Sports clubs, councils and grounds contractors mark pitches by hand, with strings and a push machine, and each pitch takes two people a morning. They need a satellite-guided robot that sprays the lines on grass by itself while one person looks on. The owners run and repair it themselves, so worn parts must come off with hand tools, and spares should be ordinary trade goods where possible. Two people lift it into a van.

The paint comes in 10 litre cans, 250 x 198 x 366 mm, with a DIN 51 neck. The satellite antenna has the 5/8-11 survey thread and needs open sky. The machine works in drizzle, is splashed with paint and is rinsed with a garden hose.

The maker is a mid-sized grounds-machinery firm with general metalworking, plastics and assembly shops, and subcontractors for castings, mouldings, electronics and textiles.

| Need | Target or limit |
|---|---|
| Volume | 400 a year |
| Width, length, height | 850, 1,100, 800 mm at most |
| Mass with battery, without paint | 40 kg at most |
| Payload | one full can, 12 kg |
| Line width | 50 to 100 mm, adjustable |
| Line position | within 20 mm |
| Marking speed | at least 1 m/s |
| Running time | 5 hours a charge |
| Slope with a full can | 10 % |
| Grass height | 30 to 80 mm |
| Clearance under the body | at least 90 mm |
| Emergency stop from marking speed | within 0.5 m |
| Kerb hit head-on at marking speed | robot can still drive |
| Weather | rain and hose rinsing |
| Works cost | €4,500 at most |
| Tools and moulds, whole machine | €15,000 at most |

# The design

**What the pitch asks**

I plan for 46 kg with a full can: some 34 kg of machine and 12 kg of paint. On a 10 % slope its weight pulls back with 46 x 9.81 x 0.1 = 45 N. I allow as much again for soft turf. That makes 90 N, or 9.0 N m at each of two 400 mm wheels. At 1.1 m/s the robot carries 0.5 x 46 x 1.1² = 28 J into a kerb.

**Decisions**

1. **Two driven wheels and a caster, with the nozzle by the axle.** Four driven wheels would scrub the turf in every turn. Two wheels steer by their speed difference, and the robot turns about a point on their axle. The nozzle stands 30 mm behind that axle, so a heading error of 2° shifts the line by 1 mm. At the nose, 680 mm ahead, it would shift it by 24 mm.

2. **The spray tool works inside the track.** Outside the wheel, its 152 mm wide guard would take the robot from 752 to over 900 mm. Inside, 105 mm left of the middle, a 100 mm line covers 55 to 155 mm. The caster runs within 23 mm of the middle and the left tyre starts at about 260 mm, so no wheel touches wet paint when driving straight.

3. **Paint over the axle, antenna on a hoop above it.** The can's middle lies 31 mm ahead of the axle. Emptying it changes the caster's load by only 12 x 31 / 590 = 0.6 kg. The antenna sits on a 5/8-11 screw with nothing above it. Its seat is 661 mm up, where a 2° lean moves it 23 mm sideways. That alone would use up the 20 mm allowed, so an inertial unit corrects for lean.

4. **An aluminium tube frame.** Two bent 32 x 2 mm tubes each form half the hoop and run on as a floor rail. Each is about 1.24 m long and weighs 0.63 kg; in steel it would weigh 1.8 kg. Two 30 mm side tubes guard the wheels and carry the outer axle ends. A 3 mm floor ties the rails.

5. **Bicycle hub motors.** Separate gearmotors with chains need guards, tensioners and shafts of their own. A laced hub wheel is a trade spare and serves the cost aim. The motor inside gives 3 N m, too little to drive the wheel directly. Its 4:1 planetary stage gives 3 x 4 x 0.95 = 11.4 N m against the 9.0 needed, and 28.5 N m at peak.

6. **Steel plates take the axle's torque.** At the peak each axle end passes on 14.25 N m. Borne by the flats in a 4 mm aluminium slot, that is about 3.2 kN on 3.3 x 4 mm, or 245 MPa, above the sheet's yield of some 195 MPa. So a 42CrMo4 plate grips the flats, and two 5 mm dowels 36 mm apart pass on 400 N each. They also keep the axle in its slot.

7. **A caster sized by the kerb.** If the 180 mm tyre gives its full 32 mm of depth, 28 J means a peak of 1.74 kN. The 20 mm stem of S355 then sees 1,740 x 122 / 785 = 270 MPa at its lower bearing. A ribbed 4 mm bridge over the floor leads the load to both rails.

8. **A tool that gives way.** At its lowest setting the width plates run 26 mm over the ground, and a fixed tool would catch on humps. This one hangs on two bronze pivots, and its weight lays it on rubber buffers. A hump swings it back and up by as much as 35°, where it clears the ground by 147 mm. A plunger sets its height in 13 positions, 8 mm apart.

9. **One spray tip, two trimming plates.** A tip for each line width would mean changing tips between sports. An 80° fan spans 32 to 133 mm as the nozzle moves from 19 to 79 mm above the plates' lower edges. The plates then trim it to between 50 and 100 mm. A return valve circulates paint to the can to purge air; the nozzle sprays when that valve shuts.

10. **A bicycle battery.** Five hours at 80 W takes 400 Wh. A 418 Wh rack pack would leave only 418 / 5 - 80 = 3.6 W for the wheel brakes and the sensor that the machine still needs. One of 630 Wh leaves 630 / 5 - 80 = 46 W. I allow 30 W for each brake's magnet; held off at half voltage, the two take 2 x 30 / 4 = 15 W, and the sensor may take 31 W. Lead-acid at 35 Wh/kg would weigh 18 kg and push the machine past 40 kg. The lithium pack weighs 3.5 kg and slides out to the left.

11. **Folded sheet for the body.** A moulded shell would take most of the tool budget. Laser-cut, folded 2 mm 5052 needs no mould, and an owner can straighten it. A coaming presses 2 mm into the lid's foam seal, and a fabric slip cover sheds paint.

12. **Stopping without power.** The stop button has two contacts, and either one stops the drives. One also releases relays, which join the motor phases through four 50 W resistors, using the floor as their heat sink. A switch on the rear wall frees the wheels for pushing.

**Making it at 400 a year**

- Bent frame tubes: 6063, bent soft on one 65 mm radius, coped where needed, aged and welded.
- Frame and body sheets: 5052, laser cut, most of them folded with an inner radius equal to the thickness; powder coated, except the board shelf.
- Spray tool's sheets: 304, laser cut, most of them folded and tumbled, then passivated, because paint and sliding would wear a coating.
- Caster housing, antenna boss and stem: turned. Fork: laser-cut S355, welded.
- Can cap, its insert and the manifold: machined acetal, which paint doesn't corrode.
- Wheel discs: vacuum-formed ASA on a cheap tool. Slip cover: cut and sewn cloth.
- Bought: hub wheels, tyres, battery, pump, valves, nozzle, antenna, controllers, computer, bearings and fasteners.

**Leads and hoses**

- Five glands in the body's rear wall take the motor, pump, valve and antenna leads.
- Each motor lead leaves through the hollow axle and has a plug under the rail, so a wheel comes off whole.
- The pressure and return hoses and the valve lead hang in bows behind the tool, with slack for its height travel and swing.
- The lid's leads have slack to lay it beside the body.

**Assembly and service**

1. Weld the frame in a jig and powder coat it.
2. Rivet on the battery tray; fit buffers, pump and tool track.
3. Slide in the wheels, push the torque plates' dowels home and tighten the axle nuts.
4. Bolt the caster under the nose, then hang the spray tool.
5. Fit resistors, controllers, body, boards, lid, cover and antenna.
6. Load battery and can, connect the hoses and test with water.

For service, four flank screws and two nose-bar screws free the body once the slip cover and the lid are off and the leads are unplugged. Tyres, spray tip and pump are trade goods and come off with hand tools.

**Check against the brief**

- Volume: suited to 400 a year; no process needs a costly mould.
- Width: met, 752 of 850 mm, over the foam grip and its ties.
- Length: met, 924 mm, or 969 mm with the caster turned forward, of 1,100.
- Height: met, 725 of 800 mm.
- Mass: met as modelled, 34 of 40 kg, or 17 kg for each of two lifters. The brakes, the sensor and a larger battery may add 6 kg at most, and have to be weighed in.
- Payload: the stated can fits; carrying its 12 kg over bumps is to be tested.
- Line width: met, 50 to 100 mm between the plates, with their edges set level with the grass tips.
- Line position: to be tested.
- Speed: met; 52.5 rpm x 1.257 m / 60 = 1.1 m/s, against 1.
- Running time: 630 / 80 = 7.9 hours on a load estimated for firm turf; to be tested. With 15 W for the brakes and 31 W for the sensor it is 630 / 126 = 5 hours, so the sensor must not take more.
- Slope: to be tested for grip on wet turf. The torque suffices, 11.4 against 9.0 N m, with the turf drag assumed.
- Grass: met; the plates set from 26 to 122 mm, for 30 to 80.
- Clearance: met, 105 mm under the battery's lock bolt, against 90.
- Stop: about 0.3 m estimated; to be tested. Missed down a 10 % slope, where the robot creeps on past 0.5 m; with brakes, the stop has to be tested there too, on wet turf.
- Kerb: to be tested. The stem holds, at 270 MPa against a yield of 345, if the tyre gives its full depth. But its lower bearing sees 6.3 kN against a static rating of about 5 kN and may be dented. It is a stock 6004. The housing must grow to set the bearings 70 mm apart instead of 47, for 1.74 x 192 / 70 = 4.8 kN.
- Weather: to be tested.
- Cost and tools: not costed. Bicycle wheels and battery, folded sheet and a few cheap forming tools serve both, but both sums have to be worked out before release, with brakes and sensor.

I know of four weak spots, and all stay open. There is no holding brake: on a 10 % bank the stopped robot may creep at an estimated 0.15 m/s, so it must not be parked on a slope. Both drive wheels need brakes that springs apply when power is cut, with a hand release for pushing. Each must hold the full 45 x 0.2 = 9.0 N m, because one wheel bears more than half when the robot stands askew on the bank. Where they fit has to be worked out, as each hub ends 3 mm short of its dropouts. In reverse the tool bears on its buffers and cannot give way, so it is raised for transport, and the control program must bar reversing while it marks. There are no obstacle sensors and the nose bar is rigid, so an operator must watch. A sensor that detects people across the robot's full width must open the stop circuit in time; its range has to follow from the stopping test, and its price may strain the €4,500. The frame is one weldment, so a badly bent tube has to be cut out and a new one welded in. Either the side tubes must bolt on, or the buyer must agree to workshop repair; I have yet to ask.

The battery has the energy for both on firm turf, at 80 W, if the sensor stays within 31 W. On soft turf the 45 N of drag takes 45 x 1.1 = 50 W at the wheels. With 33 W for paint system and electronics and 46 W for brakes and sensor, that is 129 W before motor losses, so five hours there need a larger pack. I haven't put the brakes or the sensor into the model that follows, and I won't release it without them.

design.py (build123d, millimetres) builds the pieces and their assembly, and ends with product, the parts list, where each made piece names the folder of its shop programs. Its other words: bodies: what moves as one, the first standing still; joins: how the copies of a body hold; joints: a tree, each at 0 in the pose drawn; stops: copies that meet at the end of a range; couples: gears, screws, belts and cables; rolls: how it runs on the floor; cables: drawn only; order: each copy with the way it comes from, and how far; show: about six seconds of the product at work; along: threaded on before the wire is fixed; carries: the load of its use; yearly: how many are made in a year; spec: the ratings, loads, sizes and flows of such a product; drives: what moves each axis; tools: tool points with their payload. Part 1 of 4:

FILE: design.py
"""Three-wheeled satellite-guided pitch marking robot. The drive axle lies on y = 0, the nose points to -y, its left is +x."""
import math
from functools import cache

from build123d import *


def sin(angle):
    return math.sin(math.radians(angle))


def cos(angle):
    return math.cos(math.radians(angle))


def tan(angle):
    return math.tan(math.radians(angle))


SIDES = (1, -1)  # left, right
UP, DOWN = (Align.CENTER, Align.CENTER, Align.MIN), (Align.CENTER, Align.CENTER, Align.MAX)
THIN, THICK = 2, 3  # the two sheet gauges
CLEAR = {3: 3.4, 4: 4.5, 5: 5.5, 6: 6.6, 8: 9}  # clearance holes, ISO 273
PITCH = {3: 0.5, 4: 0.7, 5: 0.8, 6: 1, 8: 1.25, 12: 1.75}
CLINCH = {3: (4.2, 6.3, 1.5), 4: (5.4, 7.9, 2), 5: (6.4, 8.7, 2), 6: (8.7, 11, 4)}  # self-clinching nuts: shank, body, height
STANDOFF = {3: 4.2, 5: 7.1}  # self-clinching standoffs: shank
RIVET_HOLE = 4.1
BEARING = {"6004": (20, 42, 12), "6002": (15, 32, 9), "6802 pair": (15, 24, 10), "608": (8, 22, 7)}
G14_D, G14_PITCH, G14_CORE = 13.16, 1.337, 11.8  # pipe thread G1/4, ISO 228
HOSE_D, LEAD_D, LEAD_R = 8, 5, 15  # hoses; leads and their bends

# Tube frame
AXLE_Z = 200
TUBE_WALL, BEND_R = 2, 65
MAIN_D, SIDE_D, HANDLE_D = 32, 30, 28
HOOP_X, HOOP_Z, HOOP_FALL = 216, 640, 7
RAIL_Z, KNEE_Y, TAPER = 210, -125, 11.5
NOSE_Y, NOSE_LEAN, BODY_OVER = -685, 8, 12
SIDE_X, SIDE_TOP, SIDE_KNEE_Y, SIDE_END_Y = 355, 430, -230, -455
HANDLE_X, HANDLE_Y, HANDLE_Z, HANDLE_RISE = 186, -226, 450, 28
BOSS_D, BOSS_H, BOSS_Z = 50, 44, 617
ANTENNA_D, ANTENNA_H = 178, 64
UNC_D, UNC_PITCH, UNC_HEAD, UNC_L, UNC_DEEP = 15.875, 2.309, 23.8, 38.1, 21  # 5/8-11 UNC, the survey thread
BOSS_BORE, BOSS_POCKET, BOSS_DEEP = 16.5, 26, 24
CROSS_W, CROSS_WALL, CROSS_R, CROSS_HALF, CROSS_YS = 15, 1.5, 2, 205, (-218, -338)
VENT_D, VENT_Y = 4, -150  # lets the air out of a closed tube as it is welded
QUIVER_D, QUIVER_Y, QUIVER_Z, QUIVER_H = 40, -62, 290, 240  # parks the suction lance


def rail_x(y):
    """Where the middle of the left floor rail lies at y."""
    return HOOP_X - (KNEE_Y - y) * tan(TAPER)


def body_x(y):
    """Half the body's width at y."""
    return rail_x(y) + BODY_OVER


def nose_y(z):
    return NOSE_Y + (z - SKIRT_Z) * tan(NOSE_LEAN)


def ledge_z(y):
    return NOSE_TOP + (y - NOSE_Y) * tan(LID_SLOPE)


COPE_X = 16  # the hoop halves start this far from the middle, before they are coped
MAIN_PATH = [(COPE_X, 0, HOOP_Z - COPE_X * tan(HOOP_FALL)), (HOOP_X, 0, HOOP_Z - HOOP_X * tan(HOOP_FALL)), (HOOP_X, 0, RAIL_Z), (HOOP_X, KNEE_Y, RAIL_Z), (rail_x(NOSE_Y + 4), NOSE_Y + 4, RAIL_Z)]
SIDE_PATH = [(HOOP_X, 0, SIDE_TOP), (SIDE_X, 0, SIDE_TOP), (SIDE_X, 0, RAIL_Z), (SIDE_X, SIDE_KNEE_Y, RAIL_Z), (rail_x(SIDE_END_Y), SIDE_END_Y, RAIL_Z)]
RAIL_WAY = (sin(TAPER), cos(TAPER), 0)
FLOOR_Z = RAIL_Z + MAIN_D / 2
FLOOR_TOP = FLOOR_Z + THICK
HANDLE_H = HANDLE_Z - FLOOR_TOP
HANDLE_PATH = [(HANDLE_X, 0, 0), (HANDLE_X, 0, HANDLE_H), (0, 0, HANDLE_H + HANDLE_X * tan(HANDLE_RISE)), (-HANDLE_X, 0, HANDLE_H), (-HANDLE_X, 0, 0)]

# Dropouts: x runs out of the slot, which points away from the tube's bend
DROP_T, DROP_HALF, DROP_LIP, DROP_MOUTH, DROP_ROOT, DROP_TONGUE = 4, 34, 26, 24, -23, -54
HUB_HALF = 50  # 100 between the dropouts, as on a bicycle's fork
FLATS, KEYED_SLOT, DROP_SLOT = 10, 10.1, 10.6  # the axle's flats bear in the torque plate, and stay clear of the aluminium
SLOT_ANGLE = math.degrees(math.atan2(RAIL_Z + BEND_R - AXLE_Z, BEND_R))
WHEEL_X = HOOP_X + MAIN_D / 2 + DROP_T + HUB_HALF
TORQUE_T, TORQUE_L, TORQUE_W = 4, 30, 50
DOWELS, DOWEL_D, DOWEL_HOLE = [(0, -18), (0, 18)], 5, 5.1  # 400 N each at the motor's peak torque
KEYED_D, KEYED_T = 24, 2  # the washer between the axle's shoulder and the dropout
COUPLER_Y, COUPLER_L, COUPLER_D, TIE_Y, TIE_Z = -80, 70, 13, -119, 532  # the motor lead's plug, and the ties on rail and hoop
HOOP_TIES = (110, 150)

# Floor, deck and battery
FLOOR_REAR, FLOOR_LIP, FLOOR_OVER = -200, 38, 9
DECK_HALF, DECK_FRONT, DECK_REAR, DECK_LIP = 244, -352, -203, 22
DECK_Z = RAIL_Z - MAIN_D / 2 - CROSS_W - THIN
DECK_HOLES, DECK_HOLE = [(side * 226, 52) for side in SIDES], 8
TRAY_HALF, TRAY_Z, TRAY_H = 232, 108, 63
TRAY_Y, TRAY_W = (DECK_FRONT + DECK_REAR) / 2, DECK_REAR - DECK_FRONT
TRAY_RIVETS, TRAY_RIVET_Z = {1: (-216, 50, 190), -1: (-190, -30, 130)}, 163  # rear and front; the rear ones stand clear of the can holder, for the riveter
KEY_X, KEY_Z, KEY_WINDOW = 168, 136, 28
BATTERY_X, BATTERY_L, BATTERY_W, BATTERY_H = -130, 358, 144, 65
BOW_L, BOW_HALF, BOW_BAR, BOW_Z = 48, 60, 14, 20  # the pack's handle leaves 33 for the fingers above it and 20 below
TAPER_L, TAPER_IN = 15, 5  # the pack's nose finds the tray
LOCK_D, LOCK_THROW, LOCK_Y = 8, 5, -45
SOCKET_L, SOCKET_W, SOCKET_H, SOCKET_SCREWS = 24, 80, 42, (-28, 28)
SOCKET_X = BATTERY_X - SOCKET_L / 2
GROMMET_HOLE, GROMMET_LIP, POWER_GLAND = 12, 1.5, 16

# Body
SKIRT_Z, NOSE_TOP, LID_SLOPE = 227, 385, 8
SIDE_REAR_TOP, SIDE_REAR_LOW = -222, -175
LEDGE_W, LID_H, LID_INSET, LID_FRONT, LID_L, LID_FOLD, LID_EDGE = 54, 22, 13.5, 38, 451, 60, 22.5
NOSE = Plane((0, NOSE_Y, SKIRT_Z), (1, 0, 0), (0, -cos(NOSE_LEAN), sin(NOSE_LEAN)))
LEDGE = Plane((0, NOSE_Y, NOSE_TOP), (1, 0, 0), (0, -sin(LID_SLOPE), cos(LID_SLOPE)))
LID_SCREWS = [(body_x(NOSE_Y + v * cos(LID_SLOPE)) - 40, v) for v in (82, 248, 414)]
STOP_AT, BEACON_AT, PANEL_HOLE = (0, 163), (82, 163), 22.3  # 22.3: IEC 60947-5-1
STOP_HEAD, STOP_COLLAR, STOP_RISE, STOP_DEEP, STOP_TRAVEL = 40, 29.5, 39, 47, 5
BEACON_D, BEACON_H, BEACON_FOOT = 68, 56, 12
MODEM_AT, MODEM_D, RADIO_AT, RADIO_D, BUTTON_AT, BUTTON_D = (116, 392), 76, (-122, 392), 46, (0, 330), 25
AERIAL_H, BUTTON_H, STUD_L = 15, 2.5, 14
WALL_Y = HANDLE_Y - HANDLE_D / 2
FRAME_FRONT, FRAME_REAR, FRAME_L = 66, 416, 449  # the opening in the lid's frame, and the frame's rear edge
COAMING_T, COAMING_H, COAMING_IN, COAMING_R, COAMING_ENDS = 3, 16, 26, 20, (50, 436)
LID_SEAL_W, LID_SEAL_T, LID_WASHER = 12, 6, (5.3, 15, 1.2)  # the coaming sinks a third of the way into the seal
WALL_LIP, WALL_GAP, WALL_SEAL_T, WALL_SEAL_SPAN = 34, 2, 3, (5, 30)  # this seal is squeezed by a third too
WALL_HALF, WALL_H = body_x(WALL_Y) - (THIN + WALL_GAP) / cos(TAPER), ledge_z(WALL_Y) - (THIN + WALL_GAP) / cos(LID_SLOPE) - FLOOR_TOP
BODY_SCREWS = [(-259, 268), (-259, 398)]
GLAND_XS, GLAND_Z, GLAND_D = {"right motor": -140, "valve": 40, "pump": 78, "antenna": 116, "left motor": 154}, 258, 12
BAR_D, BAR_HALF, BAR_Z, BAR_BOLT_X, BAR_SPACER = 22, 104, 247, 60, 25
BAR_SEAT, BAR_POCKET, BAR_HEAD, BAR_SINK = 4, 12.1, 4.5, 11  # from the bar's axis to its spacers and to its sunk screws' heads, and their holes
SHELF_Z, SHELF_FRONT, SHELF_REAR, SHELF_LIP = 345, -580, -300, 28
SHELF_RIVETS = [(-328 - 56 * k, 361) for k in range(5)]

# Slip cover
COVER_T, COVER_GAP, COVER_NOSE_GAP, COVER_R, COVER_KNEE_R, COVER_DRAFT = 1, 3.5, 3, 28, 200, 1
COVER_TOP_GAP, COVER_WAIST_Z, COVER_LOW = 4, 400, 150
COVER_PADS = [(side * x, v) for side in SIDES for x, v in ((52, 85), (52, 400))]  # hook and loop
COVER_KNEE_Y, COVER_END_Y, COVER_OPEN_Y, COVER_SEAM_Y = -185, -30, -247, -222
COVER_NOSE_Z = 264
COVER_HEM = [(-440, 230), (-176, 230)]
COVER_EDGE = {1: [(-720, 215), (-672, 170, 40), (-560, 176, 150), *COVER_HEM, (-88, 355), (-40, 468), (COVER_OPEN_Y, 440)],
              -1: [(-720, 228), (-672, 212), (-560, 204, 150), *COVER_HEM, (-100, 395, 60), (-104, 436, 16), (COVER_OPEN_Y, 440)]}
COVER_HOLES = [(STOP_AT, STOP_HEAD + 2), (BEACON_AT, BEACON_D + 2), (MODEM_AT, MODEM_D + 4), (RADIO_AT, RADIO_D + 4), (BUTTON_AT, BUTTON_D + 4)]
HOOD_H, HOOD_SPREAD = AERIAL_H - COVER_TOP_GAP - COVER_T, 10  # the cloth's rise over each aerial is a sewn-on hood
EYELET_Y, EYELET_Z, EYELET_D = -122, 415, 8
GRIP_D, GRIP_END_Y, GRIP_RUN, CUFF_D, CUFF_L = 52, -68, 216, 60, 70

BOARD_Y, BOARD_L, BOARD_W, BOARD_T, BOARD_LIFT = -378, 230, 130, 1.6, 10
BOARD_HOLES = [(side * x, y) for x, y in ((100, -59), (109, 59)) for side in (-1, 0, 1)]
COMPUTER_AT, COMPUTER_HOLES = (-52, -476), [(x, y) for x in (-29, 29) for y in (-24.5, 24.5)]
RECEIVER_AT, RECEIVER_HOLES = (58, -472), [(x, y) for x in (-32, 32) for y in (-20, 20)]
SOCKETS = {"battery": (-88, 57), "right drive": (-65, 57), "left drive": (-42, 57), "pump": (16, 57), "valve": (33, 57), "right signal": (49, 59), "left signal": (67, 59),
           "right brake": (83, 57), "left brake": (97, 57), "release": (-13, 57), "computer": (-18, -59), "stop": (18, -58), "beacon": (45, -59)}
IMU_AT, IMU_HOLES = (0, -560), [(-14, 0), (14, 0)]
POSTS = [(centre[0] + x, centre[1] + y) for centre, spots in (((0, BOARD_Y), BOARD_HOLES), (COMPUTER_AT, COMPUTER_HOLES), (RECEIVER_AT, RECEIVER_HOLES), (IMU_AT, IMU_HOLES)) for x, y in spots]
POST_Z = SHELF_Z + BOARD_LIFT
DRIVER_X, DRIVER_Y, DRIVER_L, DRIVER_W, DRIVER_H, DRIVER_EARS = 72, -400, 105, 66, 34, 60
DRIVER_SCREWS = [(side * DRIVER_X, DRIVER_Y + end * DRIVER_EARS) for side in SIDES for end in (1, -1)]
RESISTOR_X, RESISTOR_YS = 19, (-370, -460)  # between the drivers, on the bare floor, which is their heat sink
RESISTOR_L, RESISTOR_W, RESISTOR_H, RESISTOR_EARS, RESISTOR_EAR_T, RESISTOR_TAG = 50, 14, 15, ((10.7, 19.85), (-10.7, -19.85)), 2.5, 33
RESISTORS = [(side * RESISTOR_X, y) for side in SIDES for y in RESISTOR_YS]
RESISTOR_SCREWS = [(x + u, y + v) for x, y in RESISTORS for u, v in RESISTOR_EARS]
RELEASE_X, RELEASE_Z, RELEASE_TURN = -145, 390, 60  # on the rear wall, where a hand reaches down in front of the can
RELEASE_PLATE, RELEASE_PLATE_T, RELEASE_SINK, RELEASE_HOLE, RELEASE_KNOB, RELEASE_KNOB_H = 48, 5, 2.5, 10, 29, 20
RELEASE_BODY, RELEASE_BASE, RELEASE_STAGE, RELEASE_STAGES, RELEASE_RECESS, RELEASE_THREAD = 43, 18, 9.6, 3, 4.5, 12
RELEASE_SCREWS = [(u, v) for u in (-18, 18) for v in (-18, 18)]

# Can holder and pump bay
BAY_HALF = HOOP_X - MAIN_D / 2
PARTITION_X, BAY_Y, BAY_LOW, BAY_TOP, BAY_ROOF, WING_LOW, WING_END = 12, -85, 200, 475, 115, 290, 12
WING_FOOT = 30  # the wing runs on down to the rail, and backs the tool's left buffer
HOLDER_Z, HOLDER_REAR, HOLDER_FRONT, HOLDER_RIM, HOLDER_LIP = 150, 100, -159, 240, 16
FENCE_X, FENCE_H, FENCE_LEAN = -175, 70, 12  # the holder's front wall leans out, to lead the can in
HOLDER_WINDOW = [(-177, 345, 4), (-105, 345, 4), (-112, 425, 4), (-177, 425, 4)]
NUT_HOLE, GUSSET_Z = 60, 340  # room for the inner axle nut and the motor lead; the partition's foot on the rear wall
HOSE_HOLE, COAX_HOLE = (48, -138, 60, 30), (184, -125)
CAN_X, CAN_Y, CAN_W, CAN_L, CAN_H, CAN_SHOULDER, CAN_WALL = -94, -31, 198, 250, 366, 300, 2
HOLD_HALF, HOLD_Y, HOLD_DEEP, HOLD_BAR = 58, 30, 48, 26  # the trough in the can's top, and the handle over it
NECK_Y, NECK_D, NECK_PITCH, NECK_TOP, NECK_BORE = -88, 55, 5, 335, 44  # DIN 51 neck
CAP_D, CAP_H, CAP_T, CAP_BORE = 64, 28, 8, 44.5
INSERT_FLANGE, INSERT_T, INSERT_LOW, INSERT_TOP, CAP_PORT = 49, 3, -4, 9, 11
LANCE_D, LANCE_WALL, LANCE_L, LANCE_LIFT = 10, 1, 379, 8
PUMP_X, PUMP_Y, PUMP_Z, PUMP_D, PUMP_MOTOR, PUMP_HEAD, PUMP_HEAD_H = 141, -137, 290, 62, 98, 72, 50
PUMP_FEET, PUMP_FOOT, FOOT_THREAD = [(x, z) for x in (-36, 36) for z in (22, 80)], 12, 10
PUMP_BACK = BAY_Y - THIN - PUMP_Y
PUMP_PORTS, PUMP_PORT_Z = (-14, 14), 122

# Spray tool: x from its middle
TOOL_X, TOOL_Y = (PARTITION_X + BAY_HALF - THIN) / 2, -50
TRACK_GAP = 4  # to each wall: the right pivot locates the track, and on the left it floats, so the welded bay may be 4 out either way
TRACK_HALF, TRACK_LOW, TRACK_TOP, TRACK_LIP, TRACK_HEEL, TRACK_SILL, TRACK_EAR = TOOL_X - PARTITION_X - TRACK_GAP, 192, 480, 32, 20, 18, 8
PIVOT_Y, PIVOT_Z, TOOL_SWING = -69, 455, 35  # at full swing the lowest tool clears the ground by more than the battery tray does
PIVOT_D, PIVOT_HOLE, PIVOT_HEAD, PIVOT_HEAD_H, PIVOT_PLAY, PIVOT_WASHER = 10, 10.3, 16, 5, 0.4, (10.5, 20, 2)
PIVOT_NECK = 2 * TRACK_GAP + THIN + PIVOT_PLAY
BUFFER_X, BUFFER_Z, BUFFER_D, BUFFER_L, BUFFER_PLATE, BUFFER_STUD, BUFFER_NUT = 72, 214, 20, 25, 2, 18, (6, 10, 3.2)  # two nuts set each buffer, and so the tool plumb
SKID_L, SKID_H = 44, 34  # the ramp at the guard's front
TOOL_RANGE, NOZZLE_RANGE = (-64, 32), (-30, 30)  # the width plates go down to 26 mm grass
SLOT_X, TOOL_GUIDES, KEY_HOLE = 56, (212, 362), 12
INDEX_X, INDEX_Z, INDEX_STEP, INDEX_HOLE = -42, 438, 8, 5.2
INDEX_D, INDEX_PITCH, INDEX_THREAD, INDEX_PIN, INDEX_TRAVEL, INDEX_HEX, INDEX_KNOB, INDEX_KNOB_H = 10, 1, 17, 5, 5, 6, 21, 20
INDEX_BOSS, INDEX_SPIGOT, INDEX_SEAT = 16, 14, INDEX_THREAD + 0.5 - THIN
NOZZLE_GUIDES, NOZZLE_KNOB_Z = (290, 400), 366
GUIDE_D, GUIDE_SLOT, GUIDE_NECK, GUIDE_HEAD, GUIDE_H = 8, 8.3, 2.3, 16, 4.5
CARRIAGE_HALF, CARRIAGE_LOW, CARRIAGE_TOP = 80, 168, 452
GUARD_X, GUARD_LOW, GUARD_REAR, GUARD_TOP = 73, 100, 120, 410
GUARD = [(TOOL_Y + THIN, GUARD_LOW + SKID_H, 10), (TOOL_Y + THIN + SKID_L, GUARD_LOW, 30), (GUARD_REAR, GUARD_LOW, 12), (GUARD_REAR, 160, 20), (14, GUARD_TOP, 10), (TOOL_Y + THIN, GUARD_TOP)]
GUARD_WINDOWS = [[(-34, 352), (22, 352), (10, 381), (-34, 381)], [(-34, 255), (64, 255), (35, 323), (-34, 323)], [(-34, 140), (68, 241), (-34, 241)], [(-18, 136), (72, 136), (96, 178), (75, 228)]]
ROD_D, RODS, ROD_THREAD = 10, [(70, 120), (12, 338), (-2, 395)], 12
BEAM_Z, BEAM_Y, BEAM_W, BEAM_H, THUMB_Y, THUMB_IN = 150, 118, 36, 46, 98, 13
LINE, LINE_MIN, LINE_MAX = 80, 50, 100  # width of the painted line
MARKED_LINES, NOTCH_W, NOTCH_L = (55, 75, 95), 2.5, 8  # the notches that the width plates are set by
BLADE_FRONT, BLADE_REAR, BLADE_LOW, BLADE_TOP, BLADE_TAB, BLADE_TAB_L = -14, 112, 90, 138, 24, 28
RUNNER_D, RUNNER_THREAD, RUNNER_PITCH, RUNNER_BORE, RUNNER_IN, RUNNER_OUT = 22, 16, 1.5, 10.2, 22, 21  # a sleeve long enough not to cock on the rod
RUNNER_THREAD_END = 0.4
SLIDE_HALF, SLIDE_Z, SLIDE_TOP, NOZZLE_Y, SLIDE_HOLE = 28, 205, 446, 30, 20  # the 80 degree fan spans 32 to 133 at the plates' lower edges
BLOCK_L, BLOCK_W, BLOCK_H, BLOCK_SCREW_X, BLOCK_PORT_Z, BLOCK_THREAD = 52, 28, 40, 19, 26, 10

# Caster
CASTER_Y, TRAIL, CASTER_D, CASTER_W, CASTER_RIM = -632, 42, 180, 46, 116
FORK_Z, FORK_HALF, FORK_FRONT, FORK_REAR, FORK_EYE = 198, 31, -28, 36, 14  # the crown clears the tyre by 12
HEAD_Z, HEAD_H, HEAD_D, HEAD_FLANGE, HEAD_FLANGE_T, HEAD_PCD = 206, 59, 54, 88, 10, 70
BRIDGE_T, BRIDGE_FRONT, BRIDGE_REAR, BRIDGE_LIP = 4, CASTER_Y - 40, CASTER_Y + 54, 32
HEAD_SCREWS = [(HEAD_PCD / 2 * cos(a), HEAD_PCD / 2 * sin(a)) for a in (45, 135, 225, 315)]
CASTER_BOSS, FORK_T, CROWN_T, AXLE_HOLE = 25, 4, 6, 8.2
SCRAPER_GAP, SCRAPER_SET = 2.5, 2  # the least gap round the tyre, and how far the slots set it each way
SCRAPER_L, SCRAPER_END, SCRAPER_W, SCRAPER_R, SCRAPER_SCREW = CASTER_D / 2 + SCRAPER_GAP, 12, 20, 20, 15

# Drive wheel: z runs outward from the wheel's middle
TYRE_D, TYRE_W, KNOB_H, KNOBS = 400, 46, 4, 48
BEAD_D, RIM_D, RIM_IN, RIM_W, RIM_BED = 305, 316, 282, 26, 2.5  # ETRTO 305
SPOKES, SPOKE_D, SPOKE_HOLE, SPOKE_PCD, SPOKE_OFFSET, NIPPLE_D = 18, 2, 2.5, 127, 3, 4
SPOKE_PITCH, NIPPLE_L, NIPPLE_SEAT = 0.45, 11, RIM_IN / 2 + RIM_BED - 0.04
FLANGE_D, FLANGE_IN, FLANGE_OUT = 134, 19, 22
DISC_D, DISC_T, DISC_FLAT, DISC_HOLE, DISC_FALL, DISC_PCD = 292, 2, 120, 96.4, 18, 106
VALVE_STEM_D, VALVE_STEM_L, VALVE_ANGLE = 8, 40, 90 / SPOKES  # Schrader
SHELL_OPEN, SHELL_FACE, BOSS_END, SHELL_D, LIP_D, SHELL_BORE, COVER_PCD = -32, 33, 47, 112, 122, 104.5, 113.5
MODULE, SUN_TEETH, PLANET_TEETH, RING_TEETH, BACKLASH = 1, 24, 36, 96, 0.1
RATIO, PLANET_R = RING_TEETH / SUN_TEETH, MODULE * (SUN_TEETH + PLANET_TEETH) / 2
GEAR_Z, GEAR_W, RING_D = 9, 12, 104
STATOR_D, STATOR_BORE, STATOR_Z, STATOR_L, STATOR_SLOTS, COIL_END = 84, 48, -27, 15, 18, 3.5
TOOTH_W, COIL_SPAN, COIL_GAP = 6.5, (28.5, 39.3), 0.3  # each coil widens outward with its slots, and stays short of their middles
MAGNET_BORE, MAGNET_D, BELL_D, POLES = 85, 90, 97, 20
AXLE_D, AXLE_END, AXLE_PITCH, THREAD_FROM, CABLE_BORE, SHOULDER_Z = 15, 70, 1.25, 53, 6, HUB_HALF - KEYED_T
COLLAR_END, ROTOR_Z, CARRIER_Z, CARRIER_T, CARRIER_D = -17, -7, 22, 5, 76
CABLE_SLOT, SLOT_FLOOR, LEAD_Z, KEY_W, KEY_L, KEY_DEEP = (-32.5, -18), 3.5, -20.5, 5, 10, 3
SEAL_D, SEAL_W, SHIM_T = 24, 5, 0.5
RACE_Z = BOSS_END - SEAL_W - BEARING["6002"][2]  # where the shell's two bearings start
CARRIER_END = RACE_Z - SHIM_T
KEY_AT, KEYWAY_TO = (CARRIER_Z + CARRIER_END) / 2, 9.8
PRESS, SEAT, SHRINK = 0.04, 0.02, 0.09  # interference: on the motor's knurled seats; round bearings, pins and keys; round the ring gear and in plastics
O_RING_Z, O_RING_ROOT, O_RING_W = -29, 102, 2.15
PLANET_LIP, PLANET_MOUTH = 1, 21.4  # the lip that a planet's bearing snaps behind
PIN_Z = GEAR_Z + GEAR_W - 0.5 - PLANET_LIP - BEARING["608"][2]  # where that bearing starts

# Turned outlines: (diameter, z) or (diameter, z, chamfer), with z rising
STATOR_SEAT, SUN_SEAT, SUN_BORE, PIN_D = 17, 21, 17.6, 8
AXLE_OUTSIDE = [(12, -AXLE_END, 1), (12, -SHOULDER_Z), (AXLE_D, -SHOULDER_Z, 0.4), (AXLE_D, -RACE_Z), (20, -RACE_Z, 0.3), (20, COLLAR_END, 0.3), (STATOR_SEAT + PRESS, COLLAR_END), (STATOR_SEAT + PRESS, ROTOR_Z, 0.3),
                (AXLE_D, ROTOR_Z), (AXLE_D, SHOULDER_Z, 0.4), (12, SHOULDER_Z), (12, AXLE_END, 1)]
SHELL_OUTSIDE = [(LIP_D, SHELL_OPEN, 0.5), (LIP_D, -FLANGE_OUT), (FLANGE_D, -FLANGE_OUT, 0.5), (FLANGE_D, -FLANGE_IN), (SHELL_D, -FLANGE_IN), (SHELL_D, FLANGE_IN), (FLANGE_D, FLANGE_IN), (FLANGE_D, FLANGE_OUT, 0.5),
                 (SHELL_D, FLANGE_OUT), (SHELL_D, SHELL_FACE, 0.5), (96, SHELL_FACE), (96, SHELL_FACE + 4, 1), (44, SHELL_FACE + 8), (40, BOSS_END, 1)]
SHELL_INSIDE = [(SHELL_BORE, SHELL_OPEN, 0.5), (SHELL_BORE, GEAR_Z - 1), (RING_D - SHRINK, GEAR_Z), (RING_D - SHRINK, GEAR_Z + GEAR_W), (92, GEAR_Z + GEAR_W, 0.3), (92, 30), (32 - SEAT, 30, 0.5), (32 - SEAT, BOSS_END - SEAL_W), (SEAL_D, BOSS_END - SEAL_W), (SEAL_D, BOSS_END, 0.5)]
HUB_COVER_Z = -37
HUB_COVER_OUTSIDE = [(42, -BOSS_END, 1), (46, -41), (100, HUB_COVER_Z), (LIP_D, HUB_COVER_Z, 0.5), (LIP_D, SHELL_OPEN), (SHELL_BORE - 0.06, SHELL_OPEN), (SHELL_BORE - 0.06, O_RING_Z + 3, 0.5)]
HUB_COVER_INSIDE = [(SEAL_D, -BOSS_END, 0.5), (SEAL_D, SEAL_W - BOSS_END), (32 - SEAT, SEAL_W - BOSS_END), (32 - SEAT, SHELL_OPEN - 2, 0.5), (99, SHELL_OPEN - 2), (99, O_RING_Z + 3)]
STATOR_HUB_OUTSIDE = [(STATOR_BORE + PRESS, COLLAR_END, 0.5), (STATOR_BORE + PRESS, ROTOR_Z - 1, 0.5)]
STATOR_HUB_INSIDE = [(STATOR_SEAT, COLLAR_END, 0.5), (STATOR_SEAT, ROTOR_Z - 1, 0.3)]
BELL_OUTSIDE = [(BELL_D, STATOR_Z - 0.5, 0.3), (BELL_D, ROTOR_Z + 3.5, 1), (31, ROTOR_Z + 3.5), (31, GEAR_Z, 0.5)]
BELL_INSIDE = [(MAGNET_D, STATOR_Z - 0.5, 0.3), (MAGNET_D, STATOR_Z + STATOR_L), (MAGNET_D - 2, STATOR_Z + STATOR_L), (MAGNET_D - 2, ROTOR_Z), (24 - SEAT / 2, ROTOR_Z, 0.3), (24 - SEAT / 2, ROTOR_Z + 10), (SUN_SEAT, ROTOR_Z + 10), (SUN_SEAT, GEAR_Z, 0.3)]
SUN_OUTSIDE = [(SUN_SEAT + PRESS, ROTOR_Z + 10.5, 0.3), (SUN_SEAT + PRESS, GEAR_Z), (MODULE * (SUN_TEETH + 2), GEAR_Z), (MODULE * (SUN_TEETH + 2), GEAR_Z + GEAR_W)]
SUN_INSIDE = [(SUN_BORE, ROTOR_Z + 10.5), (SUN_BORE, GEAR_Z + GEAR_W)]
PLANET_OUTSIDE = [(MODULE * (PLANET_TEETH + 2), GEAR_Z + 0.5), (MODULE * (PLANET_TEETH + 2), GEAR_Z + GEAR_W - 0.5)]
PLANET_INSIDE = [(19, GEAR_Z + 0.5), (19, PIN_Z), (PLANET_MOUTH, PIN_Z), (PLANET_MOUTH, GEAR_Z + GEAR_W - 0.5, 0.5)]
PLANET_SEAT = (22 - SHRINK, PIN_Z, PIN_Z + BEARING["608"][2])  # diameter, from, to
PIN_OUTSIDE = [(PIN_D, PIN_Z - 2.5, 0.4), (PIN_D, PLANET_SEAT[2]), (11, PLANET_SEAT[2]), (11, CARRIER_Z), (PIN_D + SEAT, CARRIER_Z), (PIN_D + SEAT, CARRIER_Z + CARRIER_T, 0.4)]
CLIP_GROOVE, CLIP_W, CLIP_T = 7.6, 0.9, 0.8  # DIN 471
CARRIER_OUTSIDE = [(CARRIER_D, CARRIER_Z, 0.5), (CARRIER_D, CARRIER_Z + CARRIER_T, 0.5), (26, CARRIER_Z + CARRIER_T), (26, CARRIER_END, 0.5)]
CARRIER_INSIDE = [(AXLE_D, CARRIER_Z, 0.3), (AXLE_D, CARRIER_END, 0.3)]
SLEEVE = (17, AXLE_D + 0.1, ROTOR_Z + 10, CARRIER_Z)  # outside, bore, from, to
STEM_D, HEAD_BORE, HEAD_RACE = BEARING["6004"]
HEAD_SLEEVE = (25, STEM_D + 0.2, HEAD_RACE, HEAD_H - HEAD_RACE)
STEM_OUTSIDE = [(STEM_D, -CROWN_T, 0.5), (STEM_D, 0), (30, 0), (30, 5, 1), (26, 5), (26, HEAD_Z - FORK_Z), (STEM_D, HEAD_Z - FORK_Z), (STEM_D, HEAD_Z - FORK_Z + HEAD_H - 2, 0.5), (12, HEAD_Z - FORK_Z + HEAD_H - 2), (12, HEAD_Z - FORK_Z + HEAD_H + 24, 1.2)]
STEM_THREAD, STEM_WASHER = 21, (13, 30, 6)  # a heavy washer, which bridges the bearing's bore
HEAD_SEAT = FLOOR_Z - HEAD_Z
HEAD_OUTSIDE = [(HEAD_D, 0, 1), (HEAD_D, HEAD_SEAT - HEAD_FLANGE_T), (HEAD_FLANGE, HEAD_SEAT - HEAD_FLANGE_T, 0.5), (HEAD_FLANGE, HEAD_SEAT, 0.5), (HEAD_D, HEAD_SEAT), (HEAD_D, HEAD_H, 1)]
HEAD_INSIDE = [(HEAD_BORE - SEAT, 0, 0.5), (HEAD_BORE - SEAT, HEAD_SLEEVE[2]), (38, HEAD_SLEEVE[2]), (38, HEAD_SLEEVE[3]), (HEAD_BORE - SEAT, HEAD_SLEEVE[3]), (HEAD_BORE - SEAT, HEAD_H, 0.5)]
BOSS_OUTSIDE = [(BOSS_D, 0, 1), (BOSS_D, BOSS_H, 1)]
BOSS_INSIDE = [(BOSS_POCKET, 0, 0.5), (BOSS_POCKET, BOSS_DEEP), (BOSS_BORE, BOSS_DEEP), (BOSS_BORE, BOSS_H)]
GUIDE_OUTSIDE = [(GUIDE_D, 0, 0.2), (GUIDE_D, GUIDE_NECK), (GUIDE_HEAD, GUIDE_NECK), (GUIDE_HEAD, GUIDE_H, 0.5)]
GUIDE_INSIDE = [(5.3, 0), (5.3, GUIDE_H)]
PIVOT_OUTSIDE = [(PIVOT_D, 0, 0.5), (PIVOT_D, PIVOT_NECK), (PIVOT_HEAD, PIVOT_NECK), (PIVOT_HEAD, PIVOT_NECK + PIVOT_HEAD_H, 0.5)]
CAP_OUTSIDE = [(CAP_D, CAP_T - CAP_H, 1), (CAP_D, CAP_T, 2)]
INSERT_OUTSIDE = [(NECK_BORE - 0.6, INSERT_LOW, 1), (NECK_BORE - 0.6, 0), (INSERT_FLANGE, 0), (INSERT_FLANGE, INSERT_T), (CAP_BORE - 0.5, INSERT_T), (CAP_BORE - 0.5, INSERT_TOP, 0.5)]
INDEX_OUTSIDE = [(INDEX_SPIGOT, 0.5 - THIN, 0.3), (INDEX_SPIGOT, 0), (INDEX_BOSS, 0), (INDEX_BOSS, INDEX_SEAT, 0.5)]
RUNNER_OUTSIDE = [(14, -RUNNER_IN, 0.5), (14, -RUNNER_IN / 2 - 1), (RUNNER_THREAD, -RUNNER_IN / 2), (RUNNER_THREAD, THIN), (RUNNER_D, THIN), (RUNNER_D, RUNNER_OUT, 1)]
RUNNER_INSIDE = [(RUNNER_BORE, -RUNNER_IN), (RUNNER_BORE, RUNNER_OUT)]
ROD_OUTSIDE = [(ROD_D, -GUARD_X, 0.5), (ROD_D, GUARD_X, 0.5)]
BAR_OUTSIDE = [(BAR_D, -BAR_HALF, 1), (BAR_D, BAR_HALF, 1)]


# ---- Features that many pieces share

def at(origin, way=(0, 0, 1), across=None):
    """A place whose z points along way."""
    return Plane(origin, x_dir=across, z_dir=way).location


def outline(points):
    """A face through points (u, v); a third number rounds that corner."""
    with BuildSketch() as sketch:
        Polygon(*[p[:2] for p in points], align=None)
        for u, v, radius in (p for p in points if len(p) > 2):
            fillet(sketch.vertices().sort_by_distance((u, v, 0))[0], radius)
    return sketch.sketch.face()


def plate(plane, points, t, mode=Mode.ADD):
    """Extrudes an outline from a plane."""
    extrude(plane * outline(points), amount=t, dir=plane.z_dir, mode=mode)


def rect(u0, v0, u1, v1, *radius):
    return [(u0, v0, *radius), (u1, v0, *radius), (u1, v1, *radius), (u0, v1, *radius)]


def holes(plane, spots, d, t):
    """Holes through the wall that starts on plane."""
    with Locations(*[plane.location * Pos(u, v, t / 2) for u, v in spots]):
        Cylinder(d / 2, t + 0.2, mode=Mode.SUBTRACT)


def slot(plane, a, b, w, t):
    """A slot through the wall that starts on plane, from centre a to centre b."""
    with BuildSketch() as sketch:
        SlotCenterPoint(((a[0] + b[0]) / 2, (a[1] + b[1]) / 2), b, w)
    extrude(plane * sketch.sketch, amount=t, dir=plane.z_dir, mode=Mode.SUBTRACT)


def beyond(plane, a, b, angle):
    """The plane of a flange that is folded from the edge a-b."""
    edge = Plane(plane.from_local_coords(a), plane.from_local_coords(b) - plane.from_local_coords(a), plane.z_dir)
    return Plane(edge.origin, edge.x_dir, edge.z_dir * cos(angle) - edge.y_dir * sin(angle))


def flange(plane, a, b, angle, shape, t, inset=(0, 0), past=10):
    """Folds a flange from the edge a-b of the wall on plane, which lies to the right of that edge; the inner radius is t.
    A positive angle folds toward the plane's normal. shape: its height from the edge, or its outline (along, height) from a to b. Gives the flange's plane."""
    edge, folded, back = beyond(plane, a, b, 0), beyond(plane, a, b, angle), (2 * t if angle > 0 else t) * tan(abs(angle) / 2)
    first, last = inset[0], math.dist(a, b) - inset[1]
    plate(edge, rect(-past, -back, math.dist(a, b) + past, 0.5), t, Mode.SUBTRACT)
    section = Face(Wire.make_polygon([edge.from_local_coords((s, -back, h)) for s, h in ((first, 0), (last, 0), (last, t), (first, t))]))
    revolve(section, Axis(edge.from_local_coords((0, -back, 2 * t if angle > 0 else -t)), edge.x_dir * math.copysign(1, angle)), abs(angle))
    plate(folded, [(first, back), *(shape if isinstance(shape, list) else [(first, shape, t), (last, shape, t)]), (last, back)], t)
    return folded


def seen(plane, points):
    """Points of the piece, as (u, v) on a plane."""
    return [tuple(plane.to_local_coords(Vector(p)))[:2] for p in points]


def chamfered(profile, inside=False):
    """A turned outline as points (radius, z), with its chamfers."""
    points = [Vector(p[0] / 2, p[1]) for p in profile]
    face = Vector(1 if inside else -1, 0)
    near, out = [points[0] + face, *points, points[-1] + face], []
    for k, p in enumerate(profile):
        here = points[k]
        out += [here + (other - here).normalized() * p[2] for other in (near[k], near[k + 2])] if len(p) > 2 else [here]
    return [(p.X, p.Y) for p in out]


def turned(outside, inside=None, mode=Mode.ADD):
    """Revolves an outside, and a bore, about z."""
    bore = chamfered(inside, True) if inside else [(0, outside[0][1]), (0, outside[-1][1])]
    revolve(Plane.XZ * outline(chamfered(outside) + bore[::-1]), Axis.Z, mode=mode)


def ring(d, bore, low, high, mode=Mode.ADD):
    turned([(d, low), (d, high)], bore and [(bore, low), (bore, high)], mode)


def hexagon(across, low, high, mode=Mode.ADD):
    plate(Plane.XY.offset(low), [(across / 2 / cos(30) * cos(a), across / 2 / cos(30) * sin(a)) for a in range(0, 360, 60)], high - low, mode)


def bent_tube(path, d, bore, radius=BEND_R, mode=Mode.ADD):
    """Sweeps a tube along straights and bends."""
    with BuildLine() as line:
        FilletPolyline(*path, radius=radius)
    with BuildSketch() as section:
        Circle(d / 2)
        if bore:
            Circle(bore / 2, mode=Mode.SUBTRACT)
    sweep(Plane(path[0], z_dir=Vector(path[1]) - Vector(path[0])) * section.sketch, line.wire(), mode=mode)


def teeth(count, tip, root, play):
    """The outline of an involute gear, 20 degrees, with a tooth on +x; play thins the teeth."""
    pitch = MODULE * count / 2
    base = pitch * cos(20)
    involute = lambda r: math.tan(math.acos(base / r)) - math.acos(base / r)
    half = lambda r: math.degrees((math.pi * MODULE / 2 - play) / 2 / pitch + involute(pitch) - involute(max(r, base)))
    spot = lambda r, a: (r * cos(a), r * sin(a))
    foot, edges = max(root, base), []
    for k in range(count):
        a = 360 * k / count
        for way in (-1, 1):
            edges.append(Edge.make_three_point_arc(*[spot(r, a + way * half(r)) for r in (foot, (foot + tip) / 2, tip)]))
            if root < base:
                edges.append(Edge.make_line(spot(root, a + way * half(root)), spot(base, a + way * half(root))))
        edges.append(Edge.make_line(spot(tip, a - half(tip)), spot(tip, a + half(tip))))
        edges.append(Edge.make_line(spot(root, a + half(root)), spot(root, a + 360 / count - half(root))))
    return Face(Wire(edges))


def circle(pcd, count, start=0):
    return [(pcd / 2 * cos(start + 360 * k / count), pcd / 2 * sin(start + 360 * k / count)) for k in range(count)]


def other_hand(part):
    with BuildPart() as mirrored:
        add(part)
        mirror(about=Plane.YZ, mode=Mode.REPLACE)
    return mirrored.part


# ---- Frame: one TIG weldment, powder coated

@cache
def make_left_main_tube():
    """Half of the antenna hoop, which runs on as the floor rail."""
    with BuildPart() as tube:
        bent_tube(MAIN_PATH, MAIN_D, MAIN_D - 2 * TUBE_WALL)
        with Locations((0, 0, HOOP_Z)):
            Cylinder(BOSS_D / 2, 2 * MAIN_D, mode=Mode.SUBTRACT)  # coped to the antenna boss
    return tube.part


def make_right_main_tube():
    return other_hand(make_left_main_tube())


@cache
def make_left_side_tube():
    """Guards the wheel and carries the outer end of its axle."""
    with BuildPart() as tube:
        bent_tube(SIDE_PATH, SIDE_D, SIDE_D - 2 * TUBE_WALL)
        with Locations(at(SIDE_PATH[0]), at(SIDE_PATH[-1], RAIL_WAY)):
            Cylinder(MAIN_D / 2, 5 * MAIN_D, mode=Mode.SUBTRACT)  # coped to the hoop leg and the rail
        holes(Plane.XY.offset(RAIL_Z - SIDE_D / 2), [(SIDE_X, VENT_Y)], VENT_D, 2 * TUBE_WALL)
    return tube.part


def make_right_side_tube():
    return other_hand(make_left_side_tube())


def make_handle():
    with BuildPart() as tube:
        bent_tube(HANDLE_PATH, HANDLE_D, HANDLE_D - 2 * TUBE_WALL)
    return tube.part


def make_antenna_boss():
    with BuildPart() as boss:
        turned(BOSS_OUTSIDE, BOSS_INSIDE)
    return boss.part


def make_cross_rail():
    with BuildPart() as rail:
        with BuildSketch(Plane.YZ):
            RectangleRounded(CROSS_W, CROSS_W, CROSS_R)
            RectangleRounded(CROSS_W - 2 * CROSS_WALL, CROSS_W - 2 * CROSS_WALL, CROSS_R - CROSS_WALL, mode=Mode.SUBTRACT)
        extrude(amount=CROSS_HALF, both=True)
    return rail.part


def make_lance_holder():
    with BuildPart() as tube:
        ring(QUIVER_D, QUIVER_D - 2 * TUBE_WALL, 0, QUIVER_H)
    return tube.part


def make_dropout(drilled=True):
    """A channel with the axle's slot and the holes for the torque plate's dowels; its tongue lies on the tube's bend."""
    tongue = DROP_HALF - 2 * DROP_T
    with BuildPart() as dropout:
        plate(Plane.XY, [(DROP_TONGUE, -tongue, 8), (DROP_MOUTH, -tongue), (DROP_MOUTH, tongue), (DROP_TONGUE, tongue, 8)], DROP_T)
        flange(Plane.XY, (DROP_ROOT, DROP_HALF), (DROP_MOUTH, DROP_HALF), 90, DROP_LIP, DROP_T)
        flange(Plane.XY, (DROP_MOUTH, -DROP_HALF), (DROP_ROOT, -DROP_HALF), 90, DROP_LIP, DROP_T)
        for side in SIDES:
            holes(Plane.XY, [(DROP_ROOT - DROP_T / 2, side * tongue)], DROP_T, DROP_T)  # bend relief
        plate(Plane.XY, [(-6, -DROP_SLOT / 2), (DROP_MOUTH - 3, -DROP_SLOT / 2), (DROP_MOUTH, -7), (DROP_MOUTH, 7), (DROP_MOUTH - 3, DROP_SLOT / 2), (-6, DROP_SLOT / 2)], DROP_T, Mode.SUBTRACT)
        if drilled:
            holes(Plane.XY, DOWELS, DOWEL_HOLE, DROP_T)
    return dropout.part


def axle_hole(t):
    with BuildSketch() as hole:
        Circle(6.15)
        Rectangle(20, KEYED_SLOT, mode=Mode.INTERSECT)
    extrude(hole.sketch, amount=t, mode=Mode.SUBTRACT)


def make_torque_plate(reamed=True):
    """Takes the axle's flats. Its two dowels pass the motor's torque to the dropout, and keep the axle in its slot."""
    with BuildPart() as torque:
        plate(Plane.XY, rect(-TORQUE_L / 2, -TORQUE_W / 2, TORQUE_L / 2, TORQUE_W / 2, 2), TORQUE_T)
        axle_hole(TORQUE_T)
        if reamed:
            holes(Plane.XY, DOWELS, DOWEL_D - SEAT, TORQUE_T)
    return torque.part


def make_floor():
    front = nose_y(FLOOR_Z) + THIN / cos(NOSE_LEAN)
    nose, rear = rail_x(front) + FLOOR_OVER, rail_x(FLOOR_REAR) + FLOOR_OVER
    with BuildPart() as floor:
        plate(Plane.XY, [(-nose, front), (nose, front), (rear, FLOOR_REAR, 5), (-rear, FLOOR_REAR, 5)], THICK)
        lip = flange(Plane.XY, (nose, front), (-nose, front), 90 + NOSE_LEAN, FLOOR_LIP, THICK, (8, 8))
        holes(lip, seen(lip, [(side * BAR_BOLT_X, nose_y(BAR_Z), BAR_Z - FLOOR_Z) for side in SIDES]), CLINCH[6][0], THICK)
        holes(Plane.XY, [(0, CASTER_Y)], HEAD_D + 0.5, THICK)
        holes(Plane.XY, [(x, CASTER_Y + y) for x, y in HEAD_SCREWS], CLEAR[6], THICK)
        holes(Plane.XY, DRIVER_SCREWS, CLINCH[4][0], THICK)
        holes(Plane.XY, RESISTOR_SCREWS, CLINCH[3][0], THICK)
        holes(Plane.XY, [(side * HANDLE_X, HANDLE_Y) for side in SIDES], VENT_D, THICK)
        holes(Plane.XY, [(SOCKET_X, TRAY_Y)], POWER_GLAND + 0.2, THICK)
    return floor.part


def make_caster_bridge():
    """Doubles the floor over the caster; its rib and the floor's lip take a bump out to both rails."""
    front, rear = rail_x(BRIDGE_FRONT), rail_x(BRIDGE_REAR)
    with BuildPart() as bridge:
        plate(Plane.XY, [(-front, BRIDGE_FRONT, 5), (front, BRIDGE_FRONT, 5), (rear, BRIDGE_REAR - 20), (rear, BRIDGE_REAR), (-rear, BRIDGE_REAR), (-rear, BRIDGE_REAR - 20)], BRIDGE_T)
        flange(Plane.XY, (-rear, BRIDGE_REAR), (rear, BRIDGE_REAR), 90, BRIDGE_LIP, BRIDGE_T)
        holes(Plane.XY, [(0, CASTER_Y)], HEAD_D + 1, BRIDGE_T)
        holes(Plane.XY, [(x, CASTER_Y + y) for x, y in HEAD_SCREWS], CLEAR[6], BRIDGE_T)
    return bridge.part


def make_deck():
    half = TRAY_W / 2
    with BuildPart() as deck:
        plate(Plane.XY, rect(-DECK_HALF, -half, DECK_HALF, half), THIN)
        for end in (1, -1):
            lip = flange(Plane.XY, (-end * DECK_HALF, end * half), (end * DECK_HALF, end * half), -90, DECK_LIP, THIN)
            holes(lip, seen(lip, [(x, 0, TRAY_RIVET_Z - DECK_Z) for x in TRAY_RIVETS[end]]), RIVET_HOLE, THIN)
        holes(Plane.XY, [(SOCKET_X, 0)], GROMMET_HOLE, THIN)
        holes(Plane.XY, DECK_HOLES, DECK_HOLE, THIN)
    return deck.part

def make_battery_tray():
    half = TRAY_W / 2
    with BuildPart() as tray:
        plate(Plane.XY, rect(-TRAY_HALF, -half, TRAY_HALF, half), THIN)
        flange(Plane.XY, (-TRAY_HALF, -half), (-TRAY_HALF, half), 90, TRAY_H, THIN, (5, 5))
        rear = flange(Plane.XY, (-TRAY_HALF, half), (TRAY_HALF, half), 90, TRAY_H, THIN, (5, 0))
        front = flange(Plane.XY, (TRAY_HALF, -half), (-TRAY_HALF, -half), 90, TRAY_H, THIN, (0, 5))
        for end, wall in ((-1, front), (1, rear)):
            holes(wall, seen(wall, [(x, 0, TRAY_RIVET_Z - TRAY_Z) for x in TRAY_RIVETS[end]]), RIVET_HOLE, THIN)
        slot(front, *seen(front, [(x, 0, KEY_Z - TRAY_Z) for x in (KEY_X, TRAY_HALF + KEY_WINDOW)]), KEY_WINDOW, THIN)  # the key's window
        holes(Plane.XY, [(SOCKET_X, y) for y in SOCKET_SCREWS], CLEAR[4], THIN)
        holes(Plane.XY, [(KEY_X, LOCK_Y)], LOCK_D + 1, THIN)
    return tray.part


def make_rear_wall():
    """Closes the body in front of the handle; the cables enter here, and its three lips carry the body's seal."""
    # the corners between the lips are welded shut
    face = Plane.XZ.offset(-WALL_Y)
    with BuildPart() as wall:
        plate(face, rect(-WALL_HALF, 0, WALL_HALF, WALL_H), THIN)
        for side in SIDES:
            ends, inset = [(side * WALL_HALF, WALL_H), (side * WALL_HALF, 0)][::side], (8, 1)[::side]
            lip = flange(face, *ends, 90 + TAPER, WALL_LIP, THIN, inset, past=20)
            holes(lip, seen(lip, [(side * body_x(y), y, z - FLOOR_TOP) for y, z in BODY_SCREWS]), CLINCH[5][0], THIN)
        flange(face, (-WALL_HALF, WALL_H), (WALL_HALF, WALL_H), 90 + LID_SLOPE, WALL_LIP, THIN, (8, 8))
        holes(face, [(x, GLAND_Z - FLOOR_TOP) for x in GLAND_XS.values()], GLAND_D + 0.2, THIN)
        holes(face, [(RELEASE_X, RELEASE_Z - FLOOR_TOP)], RELEASE_HOLE, THIN)
        holes(face, [(RELEASE_X + u, RELEASE_Z - FLOOR_TOP + v) for u, v in RELEASE_SCREWS], CLEAR[4], THIN)
    return wall.part


def make_can_holder():
    rim, rail = HOLDER_RIM - HOLDER_Z, KNEE_Y + 10
    side = [(rail, 235), (FLOOR_REAR, 235, 5), (FLOOR_REAR, 455, 5), (-20, 480, 10), (18, 470, 10), (HOLDER_REAR - 5, HOLDER_RIM, 5)]
    with BuildPart() as holder:
        plate(Plane.XY, [(-BAY_HALF, rail), (8 - BAY_HALF, rail), (FENCE_X, HOLDER_FRONT + 12), (FENCE_X, HOLDER_FRONT), (PARTITION_X - THIN, HOLDER_FRONT), (PARTITION_X - THIN, HOLDER_REAR), (-BAY_HALF, HOLDER_REAR)], THIN)
        rear = flange(Plane.XY, (-BAY_HALF, HOLDER_REAR), (PARTITION_X - THIN, HOLDER_REAR), 90, [(5, rim), (BAY_HALF + PARTITION_X - THIN, rim)], THIN, (5, 0))
        flange(rear, (5, rim), (BAY_HALF + PARTITION_X - THIN, rim), -90, HOLDER_LIP, THIN)
        flange(Plane.XY, (PARTITION_X - THIN, HOLDER_FRONT), (FENCE_X, HOLDER_FRONT), 90 - FENCE_LEAN, FENCE_H, THIN)  # keeps the can off the motor's lead
        right = flange(Plane.XY, (-BAY_HALF, rail), (-BAY_HALF, HOLDER_REAR), 90, [(y - rail, z - HOLDER_Z, *r) for y, z, *r in side], THIN, (0, 5))
        plate(right, [(y - rail, z - HOLDER_Z, r) for y, z, r in HOLDER_WINDOW], THIN, Mode.SUBTRACT)
        holes(right, [(-rail, AXLE_Z - HOLDER_Z)], NUT_HOLE, THIN)
    return holder.part


def make_partition():
    """The holder's left wall, between the can and the pump; its foot hangs half the can's weight on the floor and the rear wall."""
    foot = [(FLOOR_REAR, GUSSET_Z + FLOOR_REAR - WALL_Y, 10), (WALL_Y, GUSSET_Z), (WALL_Y, FLOOR_TOP), (FLOOR_REAR, FLOOR_TOP)]
    with BuildPart() as wall:
        plate(Plane.YZ, [(FLOOR_REAR, HOLDER_Z, 3), (HOLDER_REAR, HOLDER_Z), (HOLDER_REAR, HOLDER_RIM, 5), (0, 400, 10), (TOOL_Y + 5, BAY_TOP, 10), (FLOOR_REAR, BAY_TOP, 3), *foot], THIN)
        holes(Plane.YZ, [(PIVOT_Y, PIVOT_Z)], CLEAR[5], THIN)
    return wall.part


def make_pump_bay():
    """The wall that carries the pump and the tool's buffers, with its roof, and a wing to the hoop's left leg and the rail."""
    face, wide, step, foot = Plane.XZ.offset(-BAY_Y), WING_END - BAY_Y, BAY_TOP - WING_LOW, BAY_TOP - BAY_LOW
    with BuildPart() as bay:
        plate(face, rect(PARTITION_X, BAY_LOW, BAY_HALF - THIN, BAY_TOP), THIN)
        wing = flange(face, (BAY_HALF - THIN, BAY_TOP), (BAY_HALF - THIN, BAY_LOW), -90, [(5, wide, THIN), (step, wide, THIN), (step, WING_FOOT, 10), (foot, WING_FOOT, THIN)], THIN, (5, 0))
        roof = flange(face, (PARTITION_X, BAY_TOP), (BAY_HALF - THIN, BAY_TOP), 90, BAY_ROOF, THIN, (0, 3))
        holes(wing, seen(wing, [(0, PIVOT_Y, PIVOT_Z)]), CLEAR[5], THIN)
        holes(face, [(TOOL_X + side * BUFFER_X, BUFFER_Z) for side in SIDES], CLEAR[6], THIN)
        holes(face, [(PUMP_X + x, PUMP_Z + z) for x, z in PUMP_FEET], CLEAR[5], THIN)
        x, y, long, wide = HOSE_HOLE
        slot(roof, *seen(roof, [(x, y + end * long / 2, 0) for end in (1, -1)]), wide, THIN)
        holes(roof, seen(roof, [(*COAX_HOLE, 0)]), GROMMET_HOLE, THIN)
    return bay.part


# ---- Body

def eave_z(y):
    """The height of the walls under the lid's frame."""
    return ledge_z(y) - THIN / cos(LID_SLOPE)


def ledge_x(v):
    """Half the body's width at v, up the slope of the lid."""
    return body_x(NOSE_Y + v * cos(LID_SLOPE))


def ledge_corners(inset, front, rear):
    return [(side * (ledge_x(v) - inset), v) for side, v in ((1, rear), (1, front), (-1, front), (-1, rear))]


BROW_Z = eave_z(nose_y(eave_z(nose_y(eave_z(nose_y(NOSE_TOP))))))
COAMING = ledge_corners(COAMING_IN, *COAMING_ENDS)
COAMING_PATH = [(u, v, COAMING_H / 2) for u, v in ((0.25, COAMING_ENDS[1]), *COAMING, (-0.25, COAMING_ENDS[1]))]


@cache
def make_left_body_half():
    """A side with half the nose; the two halves are welded down the nose and to the lid's frame, and dressed. Its skirt laps the floor's edge, where condensation drains."""
    side = Plane((body_x(NOSE_Y), NOSE_Y, 0), -Vector(RAIL_WAY), (-cos(TAPER), sin(TAPER), 0))
    on_side = lambda spots: seen(side, [(body_x(y), y, z) for y, z in spots])
    fold = side.z_dir.get_angle(-NOSE.z_dir)
    low, top, rear_top, rear_low = on_side([(NOSE_Y, SKIRT_Z), (nose_y(BROW_Z), BROW_Z), (SIDE_REAR_TOP, eave_z(SIDE_REAR_TOP)), (SIDE_REAR_LOW, SKIRT_Z)])
    with BuildPart() as half:
        plate(side, [low, top, (*rear_top, 5), (*rear_low, 5)], THIN)
        nose = flange(side, top, low, fold, seen(beyond(side, top, low, fold), [(0, nose_y(z), z) for z in (BROW_Z, SKIRT_Z)]), THIN, (0, 2))
        holes(side, on_side(BODY_SCREWS), CLEAR[5], THIN)
        holes(side, on_side(SHELF_RIVETS), RIVET_HOLE, THIN)
        holes(nose, seen(nose, [(BAR_BOLT_X, nose_y(BAR_Z), BAR_Z)]), CLEAR[6], THIN)
    return half.part


def make_right_body_half():
    return other_hand(make_left_body_half())


def make_lid_frame():
    """Roofs the walls all round. Outside the coaming it is a gutter that drains over the nose."""
    brow = seen(LEDGE, [(0, nose_y(BROW_Z), BROW_Z)])[0][1]
    with BuildPart() as frame:
        plate(Plane.XY, [(*corner, 3) for corner in ledge_corners(0, brow, FRAME_L)], THIN)
        plate(Plane.XY, [(*corner, 10) for corner in ledge_corners(LEDGE_W, FRAME_FRONT, FRAME_REAR)], THIN, Mode.SUBTRACT)
        holes(Plane.XY, [(side * x, v) for side in SIDES for x, v in LID_SCREWS], STANDOFF[5], THIN)
    return frame.part


def make_coaming():
    """A flat bar on edge round the opening, welded on all round and across its ends; it presses into the lid's seal."""
    with BuildPart() as coaming:
        with BuildLine() as line:
            FilletPolyline(*COAMING_PATH, radius=COAMING_R)
        with BuildSketch(Plane(COAMING_PATH[0], (0, 1, 0), (1, 0, 0))):
            Rectangle(COAMING_T, COAMING_H)
        sweep(path=line.wire())
    return coaming.part


def make_lid():
    front, rear = (ledge_x(v) - LID_INSET for v in (LID_FRONT, LID_L))
    corners = [(-rear, LID_L), (rear, LID_L), (front, LID_FRONT), (-front, LID_FRONT)]
    long, mitre = math.dist(corners[1], corners[2]), LID_EDGE * cos(LID_FOLD) * tan(45 - TAPER / 2) - 0.5
    with BuildPart() as lid:
        plate(Plane.XY, corners, THIN)
        flange(Plane.XY, corners[2], corners[3], -LID_FOLD, [(-mitre, LID_EDGE), (2 * front + mitre, LID_EDGE)], THIN, (2, 2))
        flange(Plane.XY, corners[1], corners[2], -LID_FOLD, [(2, LID_EDGE), (long + mitre, LID_EDGE)], THIN, (2, 2))
        flange(Plane.XY, corners[3], corners[0], -LID_FOLD, [(-mitre, LID_EDGE), (long - 2, LID_EDGE)], THIN, (2, 2))
        holes(Plane.XY, [(side * x, v) for side in SIDES for x, v in LID_SCREWS], CLEAR[5], THIN)
        holes(Plane.XY, [STOP_AT, BEACON_AT, MODEM_AT, RADIO_AT, BUTTON_AT], PANEL_HOLE, THIN)
    return lid.part


def make_shelf():
    """Carries the boards, well above the floor."""
    front, rear = (body_x(y) - THIN / cos(TAPER) for y in (SHELF_FRONT, SHELF_REAR))
    with BuildPart() as shelf:
        plate(Plane.XY, [(-front, SHELF_FRONT), (front, SHELF_FRONT), (rear, SHELF_REAR), (-rear, SHELF_REAR)], THIN)
        for side in SIDES:
            lip = flange(Plane.XY, *[(side * rear, SHELF_REAR), (side * front, SHELF_FRONT)][::side], 90, SHELF_LIP, THIN, (2, 2))
            holes(lip, seen(lip, [(side * body_x(y), y, z - SHELF_Z) for y, z in SHELF_RIVETS]), RIVET_HOLE, THIN)
        holes(Plane.XY, POSTS, STANDOFF[3], THIN)
    return shelf.part


COVER_TOP = LEDGE.offset(LID_H + COVER_TOP_GAP)
EYELET = Plane((-body_x(COVER_KNEE_Y) - COVER_GAP + (EYELET_Z - COVER_WAIST_Z) * tan(COVER_DRAFT), EYELET_Y, EYELET_Z), z_dir=(-cos(COVER_DRAFT), 0, sin(COVER_DRAFT)))
